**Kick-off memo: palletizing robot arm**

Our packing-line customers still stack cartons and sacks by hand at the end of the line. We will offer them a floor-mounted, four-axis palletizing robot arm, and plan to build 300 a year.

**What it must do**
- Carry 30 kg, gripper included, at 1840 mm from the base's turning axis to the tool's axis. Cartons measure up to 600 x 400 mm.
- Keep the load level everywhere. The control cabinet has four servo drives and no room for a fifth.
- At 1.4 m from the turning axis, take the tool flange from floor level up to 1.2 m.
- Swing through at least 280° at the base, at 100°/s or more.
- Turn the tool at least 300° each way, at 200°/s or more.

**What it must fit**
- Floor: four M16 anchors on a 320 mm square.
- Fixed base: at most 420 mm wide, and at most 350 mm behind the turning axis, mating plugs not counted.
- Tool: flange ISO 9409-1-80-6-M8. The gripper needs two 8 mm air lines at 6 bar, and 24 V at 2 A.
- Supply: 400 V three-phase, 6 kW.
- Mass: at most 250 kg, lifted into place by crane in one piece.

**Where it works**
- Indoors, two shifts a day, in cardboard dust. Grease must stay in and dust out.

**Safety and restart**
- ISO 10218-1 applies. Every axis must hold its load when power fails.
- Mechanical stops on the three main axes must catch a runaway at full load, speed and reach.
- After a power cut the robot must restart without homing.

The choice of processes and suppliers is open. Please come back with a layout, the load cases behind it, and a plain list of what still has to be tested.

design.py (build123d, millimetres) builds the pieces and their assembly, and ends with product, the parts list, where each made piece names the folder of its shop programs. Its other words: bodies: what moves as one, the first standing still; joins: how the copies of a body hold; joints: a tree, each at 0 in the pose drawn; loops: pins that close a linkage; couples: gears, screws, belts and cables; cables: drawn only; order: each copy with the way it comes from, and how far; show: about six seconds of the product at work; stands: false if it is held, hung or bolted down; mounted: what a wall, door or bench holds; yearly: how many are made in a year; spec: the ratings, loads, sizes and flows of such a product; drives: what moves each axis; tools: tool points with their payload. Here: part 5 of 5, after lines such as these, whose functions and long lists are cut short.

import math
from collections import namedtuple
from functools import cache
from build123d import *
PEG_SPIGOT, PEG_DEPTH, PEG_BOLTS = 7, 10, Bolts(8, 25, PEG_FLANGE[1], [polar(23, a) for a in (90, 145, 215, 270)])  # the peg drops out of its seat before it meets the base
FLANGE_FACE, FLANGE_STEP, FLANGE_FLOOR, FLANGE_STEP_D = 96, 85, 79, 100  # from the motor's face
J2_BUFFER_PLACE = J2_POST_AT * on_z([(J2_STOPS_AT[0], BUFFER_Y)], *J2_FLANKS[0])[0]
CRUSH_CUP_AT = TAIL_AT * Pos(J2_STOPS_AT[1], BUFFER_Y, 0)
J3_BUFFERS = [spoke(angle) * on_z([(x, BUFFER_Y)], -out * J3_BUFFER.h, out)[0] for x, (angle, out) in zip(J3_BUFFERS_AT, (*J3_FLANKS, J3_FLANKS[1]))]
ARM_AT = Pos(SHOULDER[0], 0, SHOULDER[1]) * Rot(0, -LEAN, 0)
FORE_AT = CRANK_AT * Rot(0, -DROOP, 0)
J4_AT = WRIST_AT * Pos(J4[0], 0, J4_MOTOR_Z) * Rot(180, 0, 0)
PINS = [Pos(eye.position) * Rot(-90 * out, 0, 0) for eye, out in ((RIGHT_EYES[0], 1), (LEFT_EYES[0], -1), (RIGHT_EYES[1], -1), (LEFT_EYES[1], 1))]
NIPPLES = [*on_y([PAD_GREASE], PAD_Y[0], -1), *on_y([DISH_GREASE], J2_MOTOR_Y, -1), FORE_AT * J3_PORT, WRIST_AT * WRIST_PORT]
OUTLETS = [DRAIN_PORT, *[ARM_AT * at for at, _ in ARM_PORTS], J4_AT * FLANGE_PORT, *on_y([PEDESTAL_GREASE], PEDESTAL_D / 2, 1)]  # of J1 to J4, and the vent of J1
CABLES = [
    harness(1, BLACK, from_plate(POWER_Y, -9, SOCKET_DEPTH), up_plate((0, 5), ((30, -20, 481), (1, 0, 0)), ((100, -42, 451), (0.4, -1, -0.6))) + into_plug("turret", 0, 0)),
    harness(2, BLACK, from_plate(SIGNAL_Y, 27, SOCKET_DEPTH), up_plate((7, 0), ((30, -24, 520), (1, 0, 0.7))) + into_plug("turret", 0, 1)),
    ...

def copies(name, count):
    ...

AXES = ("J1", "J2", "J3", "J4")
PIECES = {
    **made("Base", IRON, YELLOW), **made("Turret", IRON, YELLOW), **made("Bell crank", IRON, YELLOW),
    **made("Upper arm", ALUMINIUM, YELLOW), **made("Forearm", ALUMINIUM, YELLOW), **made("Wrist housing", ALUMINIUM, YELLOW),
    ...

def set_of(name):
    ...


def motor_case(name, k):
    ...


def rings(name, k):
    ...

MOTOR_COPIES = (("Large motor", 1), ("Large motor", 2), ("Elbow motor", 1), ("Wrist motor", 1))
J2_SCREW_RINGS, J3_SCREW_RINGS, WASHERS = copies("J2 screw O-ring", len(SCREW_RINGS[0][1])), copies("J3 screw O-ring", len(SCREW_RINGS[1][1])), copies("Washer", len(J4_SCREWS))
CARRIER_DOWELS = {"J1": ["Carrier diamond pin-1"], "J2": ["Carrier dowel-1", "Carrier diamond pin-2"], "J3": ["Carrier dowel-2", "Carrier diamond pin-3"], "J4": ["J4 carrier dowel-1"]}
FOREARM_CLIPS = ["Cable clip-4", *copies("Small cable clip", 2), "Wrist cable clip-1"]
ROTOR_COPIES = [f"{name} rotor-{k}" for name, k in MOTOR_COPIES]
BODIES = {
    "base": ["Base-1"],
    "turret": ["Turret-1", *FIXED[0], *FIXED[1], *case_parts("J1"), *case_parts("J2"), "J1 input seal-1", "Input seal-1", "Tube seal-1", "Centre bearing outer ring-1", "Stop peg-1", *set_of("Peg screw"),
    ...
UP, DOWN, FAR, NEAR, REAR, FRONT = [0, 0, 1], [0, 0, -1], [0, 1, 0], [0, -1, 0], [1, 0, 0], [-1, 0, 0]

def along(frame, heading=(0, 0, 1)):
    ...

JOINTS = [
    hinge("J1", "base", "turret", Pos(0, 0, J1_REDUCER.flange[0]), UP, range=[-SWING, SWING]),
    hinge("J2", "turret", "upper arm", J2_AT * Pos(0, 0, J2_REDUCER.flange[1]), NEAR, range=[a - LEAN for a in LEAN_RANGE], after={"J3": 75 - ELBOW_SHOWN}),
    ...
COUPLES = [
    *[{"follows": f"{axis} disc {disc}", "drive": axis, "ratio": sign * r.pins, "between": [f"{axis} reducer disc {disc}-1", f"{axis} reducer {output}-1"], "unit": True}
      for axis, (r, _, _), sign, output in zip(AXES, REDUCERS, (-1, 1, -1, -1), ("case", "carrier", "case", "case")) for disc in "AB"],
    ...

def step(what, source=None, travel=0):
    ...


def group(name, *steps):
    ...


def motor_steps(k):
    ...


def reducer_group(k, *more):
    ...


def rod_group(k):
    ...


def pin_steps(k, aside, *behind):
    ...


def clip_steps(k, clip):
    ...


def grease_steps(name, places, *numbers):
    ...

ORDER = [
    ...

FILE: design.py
    group("turret", step("Turret-1"), step("Tube seal-1", DOWN, 140), step("J1 input seal-1", UP, 300), step("Input seal-1", NEAR, 60), step("Case dowel-1", DOWN, 50), step("Case dowel-2", FAR, 50),
          group("centre gear", step("Centre gear-1"), step(rings("Centre bearing", 1), UP, 20)),
          group("J1 drive", reducer_group(0, *rings("J1 reducer bearing", 1)), step("@J1 reducer"), step("@centre gear", UP, 40)), step("@J1 drive", DOWN, 130),
          step(set_of("J1 case screw"), DOWN, 80), *clip_steps(8, "Motor cable clip-1"),
          *grease_steps("nipple", NIPPLES, 1, 2), *grease_steps("plug", OUTLETS, 5), step("J2 buffer-1", along(J2_BUFFER_PLACE), 20),
          group("bracket", step("Cable bracket-1"), step("Clip stud-2", DOWN, 20)), step("@bracket", FAR, 80), step(set_of("Bracket screw"), FAR, 90), step("Cable clip-1", UP, 60), step("Clip nut-2", UP, 60)),
    step("@turret", UP, 200), step(set_of("J1 carrier screw"), DOWN, 150), step("Floor gasket-1", DOWN, 20), step("Floor cover-1", DOWN, 20), step(set_of("Floor screw"), DOWN, 30),
    reducer_group(1), step("@J2 reducer", FAR, 180), step(set_of("J2 case screw"), FAR, 90),
    group("upper arm", step("Upper arm-1"), step(J2_SCREW_RINGS + J3_SCREW_RINGS + CARRIER_DOWELS["J2"] + CARRIER_DOWELS["J3"], NEAR, 60), *grease_steps("plug", OUTLETS, 2, 3),
          step("Crush cup-1", along(ARM_AT * CRUSH_CUP_AT), 20)),
    step("@upper arm", FAR, 160), step("Clamp ring-1", FAR, 40), step(set_of("J2 carrier screw"), FAR, 60), step("Shoulder cover-1", FAR, 30), step(set_of("Cover screw"), FAR, 30), *motor_steps(1),
    *clip_steps(1, "Cable clip-2"), *clip_steps(2, "Cable clip-3"),
    group("forearm", step("Forearm-1"), step("Input seal-2", NEAR, 40), step("Case dowel-3", FAR, 40), reducer_group(2), step("@J3 reducer", FAR, 90), step(set_of("J3 case screw"), FAR, 80),
          *[s for k, source in ((1, NEAR), (2, FAR)) for s in (step(f"Circlip-{k}", source, 40), step(rings("Wrist bearing", k), source, 40), step(f"Wrist seal-{k}", source, 20))],
          step("Wrist spacer-1", NEAR, 20), step(["Union O-ring-3", "Union O-ring-4"], NEAR, 10), step(["Air union-3", "Air union-4", "Tool socket-1"], NEAR, 30), step(copies("Grommet", 2), FAR, 40),
          *[s for k, clip in enumerate(FOREARM_CLIPS, 3) for s in clip_steps(k, clip)],
          *[step(f"J3 buffer-{k + 1}", along(FORE_AT * at), 20) for k, at in enumerate(J3_BUFFERS)], *grease_steps("nipple", NIPPLES, 3)),
    step("@forearm", NEAR, 120), step("Crank shaft-1", FAR, 60), step(set_of("J3 carrier screw"), FAR, 180), *motor_steps(2),
    group("bell crank", step("Bell crank-1"), step("Crank seal-1", FAR, 90), step(rings("Crank bearing", 1), FAR, 80), step("Crank spacer-1", FAR, 60), step(rings("Crank bearing", 2), FAR, 30),
          step("Rise peg-1", NEAR, 70), step("Rise peg screw-1", FAR, 50)),
    step("@bell crank", FAR, 200), step("Lock nut-1", FAR, 30), step("Crank cap-1", FAR, 30), step(set_of("Cap screw"), FAR, 40),
    group("wrist", step("Wrist housing-1"), step("J4 input seal-1", UP, 200), step(CARRIER_DOWELS["J4"], DOWN, 30), reducer_group(3), step("@J4 reducer", DOWN, 30),
          step(WASHERS, UP, 60), step(set_of("J4 carrier screw"), UP, 210), *motor_steps(3),
          group("flange", step("Tool flange-1"), step("Case dowel-4", UP, 20), *grease_steps("plug", OUTLETS, 4)), step("@flange", DOWN, 30), step(set_of("J4 case screw"), DOWN, 50),
          *grease_steps("nipple", NIPPLES, 4), *clip_steps(7, "Wrist cable clip-2")),
    step("@wrist", FRONT, 100), step("Wrist shim-1", FAR, 30), step("Wrist pin-1", FAR, 160), step(set_of("Wrist pin screw"), FAR, 30),
    rod_group(1), step("@rod 1", REAR, 300), *pin_steps(1, REAR, "Lug pin screw-1"), *pin_steps(2, REAR, "Rear pin screw-1"),
    rod_group(2), step("@rod 2", UP, 100), *pin_steps(3, UP, "Front pin screw-1"), *pin_steps(4, UP, "Horn washer-1", "Horn pin screw-1"),
    group("connector plate", step("Connector plate-1"), step(copies("Connector gasket", 2) + copies("Union O-ring", 2), REAR, 10), step(["Power connector-1", "Signal connector-1"], REAR, 30), step(copies("Connector screw", 8), REAR, 50),
          step(copies("Air union", 2), REAR, 50), step("Toothed washer-1", FRONT, 30), step("Earth tag-1", FRONT, 30), step("Earth screw-1", FRONT, 40),
          group("strain relief", step("Strain relief-1"), step("Clip stud-1", DOWN, 20)), step("@strain relief", FRONT, 40), step(set_of("Relief screw"), FRONT, 40), step("Base cable clip-1", UP, 20), step("Clip nut-1", UP, 50)),
    step("Gasket-1", REAR, 20), step("@connector plate", REAR, 130), step(set_of("Plate screw"), REAR, 50), step("Cable seal-1", UP, 30), *motor_steps(0),
    group("battery", step("Battery lid-1"), step(copies("Standoff", 4), REAR, 20), step("Battery board-1", FRONT, 30), step(set_of("Board screw"), FRONT, 30)),
    step("Lid gasket-1", REAR, 40), step("@battery", REAR, 70), step(set_of("Lid screw"), REAR, 50),
    {"put": ["Stop peg-1"], "path": [[0, 0, -PEG_SPIGOT - 2], [-200, 0, 0]]}, step(set_of("Peg screw"), DOWN, 30),
]

product = {
    "name": "Four-axis palletizing robot, 30 kg, 1840 mm",
    "yearly": 300,
    "pieces": PIECES,
    "bodies": BODIES,
    "joins": [
        *[[seal, housing, "press"] for seal, housing in (("J1 input seal-1", "Turret-1"), ("Input seal-1", "Turret-1"), ("Tube seal-1", "Turret-1"), ("Input seal-2", "Forearm-1"), ("Wrist seal-1", "Forearm-1"),
                                                         ("Wrist seal-2", "Forearm-1"), ("J4 input seal-1", "Wrist housing-1"), ("Crank seal-1", "Bell crank-1"))],
        ["Centre bearing inner ring-1", "Centre gear-1", "press"], ["J1 reducer bearing inner ring-1", "Centre gear-1", "press"], ["Cable liner-1", "Cable tube-1", "press"],
        *[[pin, piece, "press"] for pin, piece in zip(copies("Case dowel", 4), ("Turret-1", "Turret-1", "Forearm-1", "Tool flange-1"))],
        *[[pin, piece, "press"] for axis, piece in zip(AXES, ("Base-1", "Upper arm-1", "Upper arm-1", "Wrist housing-1")) for pin in CARRIER_DOWELS[axis]],
        *[[cup, "Forearm-1", "press"] for cup in copies("Wrist bearing outer ring", 2)], *[[cup, "Bell crank-1", "press"] for cup in copies("Crank bearing outer ring", 2)],
        *[[standoff, "Battery lid-1", "press"] for standoff in copies("Standoff", 4)], ["Clip stud-1", "Strain relief-1", "press"], ["Clip stud-2", "Cable bracket-1", "press"],
        ["Cable seal-1", "Turret-1", "press"],
    ],
    "joints": JOINTS,
    "loops": [{"between": ["rear rod", "bell crank"], "at": list(PINS[1].position), "axis": FAR}, {"between": ["upper rod", "wrist"], "at": list(PINS[3].position), "axis": FAR}],
    "couples": COUPLES,
    # The controller ramps J2 so that the tilting moment on the bearings of J1 stays under their 2450 N m: 0.35 s at full reach and load; an emergency stop brings 3700, of 4900 allowed
    # It takes J1 to full speed in 0.35 s at the least, in any pose: that keeps the reversing stress in upper arm and turret under their fatigue limits, and leaves the peak to emergency stops
    "drives": [{"joint": axis, "by": [motor_case(*m)[0], rotor], "rated": rated, "peak": peak, "speed": speed, "brake": True}
               for axis, m, rotor, (rated, peak, speed) in zip(AXES, MOTOR_COPIES, ROTOR_COPIES, ((980, 2450, 122), (1225, 3060, 112), (412, 1029, 148), (150, 412, 225)))],
    "tools": [{"on": "Tool flange-1", "at": list((J4_AT * Pos(0, 0, FLANGE_FACE)).position), "payload_kg": 30}],
    # Rails, those of 400, 24 and 5 V from the control cabinet, whose two-channel stop circuit takes the torque off the four drives and drops the brakes:
    #   400 V three-phase from drives 1 to 4, rated 7, 7, 5 and 2 A, and for a second 16, 18, 9 and 6 A: power connector (J1 and J2 on its 40 A poles), cables 1, 3, 5 and 7 (1.5, 1.5, 1 and 0.5 mm2), power plugs of J1 to J4
    #   24 V from the drives' brake outputs, 1 A for each brake: a pair in the same four cables
    #   5 V from the drives' encoder inputs, 0.15 A for each encoder, with its data pair: signal connector, cables 2, 4, 6 and 8, encoder plugs of J1 to J4;
    #     each encoder also reports its motor's thermal protector on that pair, and the drive then trips
    #   3.6 V from the cell on the battery board, 0.1 mA for each encoder: cable 12 to the signal connector, where it joins cables 2, 4, 6 and 8
    #   24 V 2 A from the cabinet's inputs and outputs for the gripper: signal connector, cable 9, tool socket
    #   air at 6 bar: unions on the connector plate, tubes 10 and 11, unions on the forearm
    #   earth: power connector, wire 13 to the earth screw, and a core in each power cable
    "cables": CABLES,
    "order": ORDER,
    "show": [{"move": {"J1": -45, "J2": 38, "J3": 4, "J4": -45}, "seconds": 1.2}, {"move": {"J2": 5, "J3": 12}, "seconds": 0.8}, {"move": {"J1": 120, "J4": 180}, "seconds": 1.7},
             {"move": {"J2": 58, "J3": 40}, "seconds": 1}, {"move": {"J2": 0, "J3": 10}, "seconds": 0.9}, {"move": {"J1": 0, "J3": 0, "J4": 0}, "seconds": 1.3}],
    "stands": False,
    "mounted": ["Base-1"],
    "spec": {"grams": 200000,
             "volts": 400, "watts": 6000, "mates": [["Tool flange-1", "PCD 80"], ["Base-1", "holes 320"]]},
}
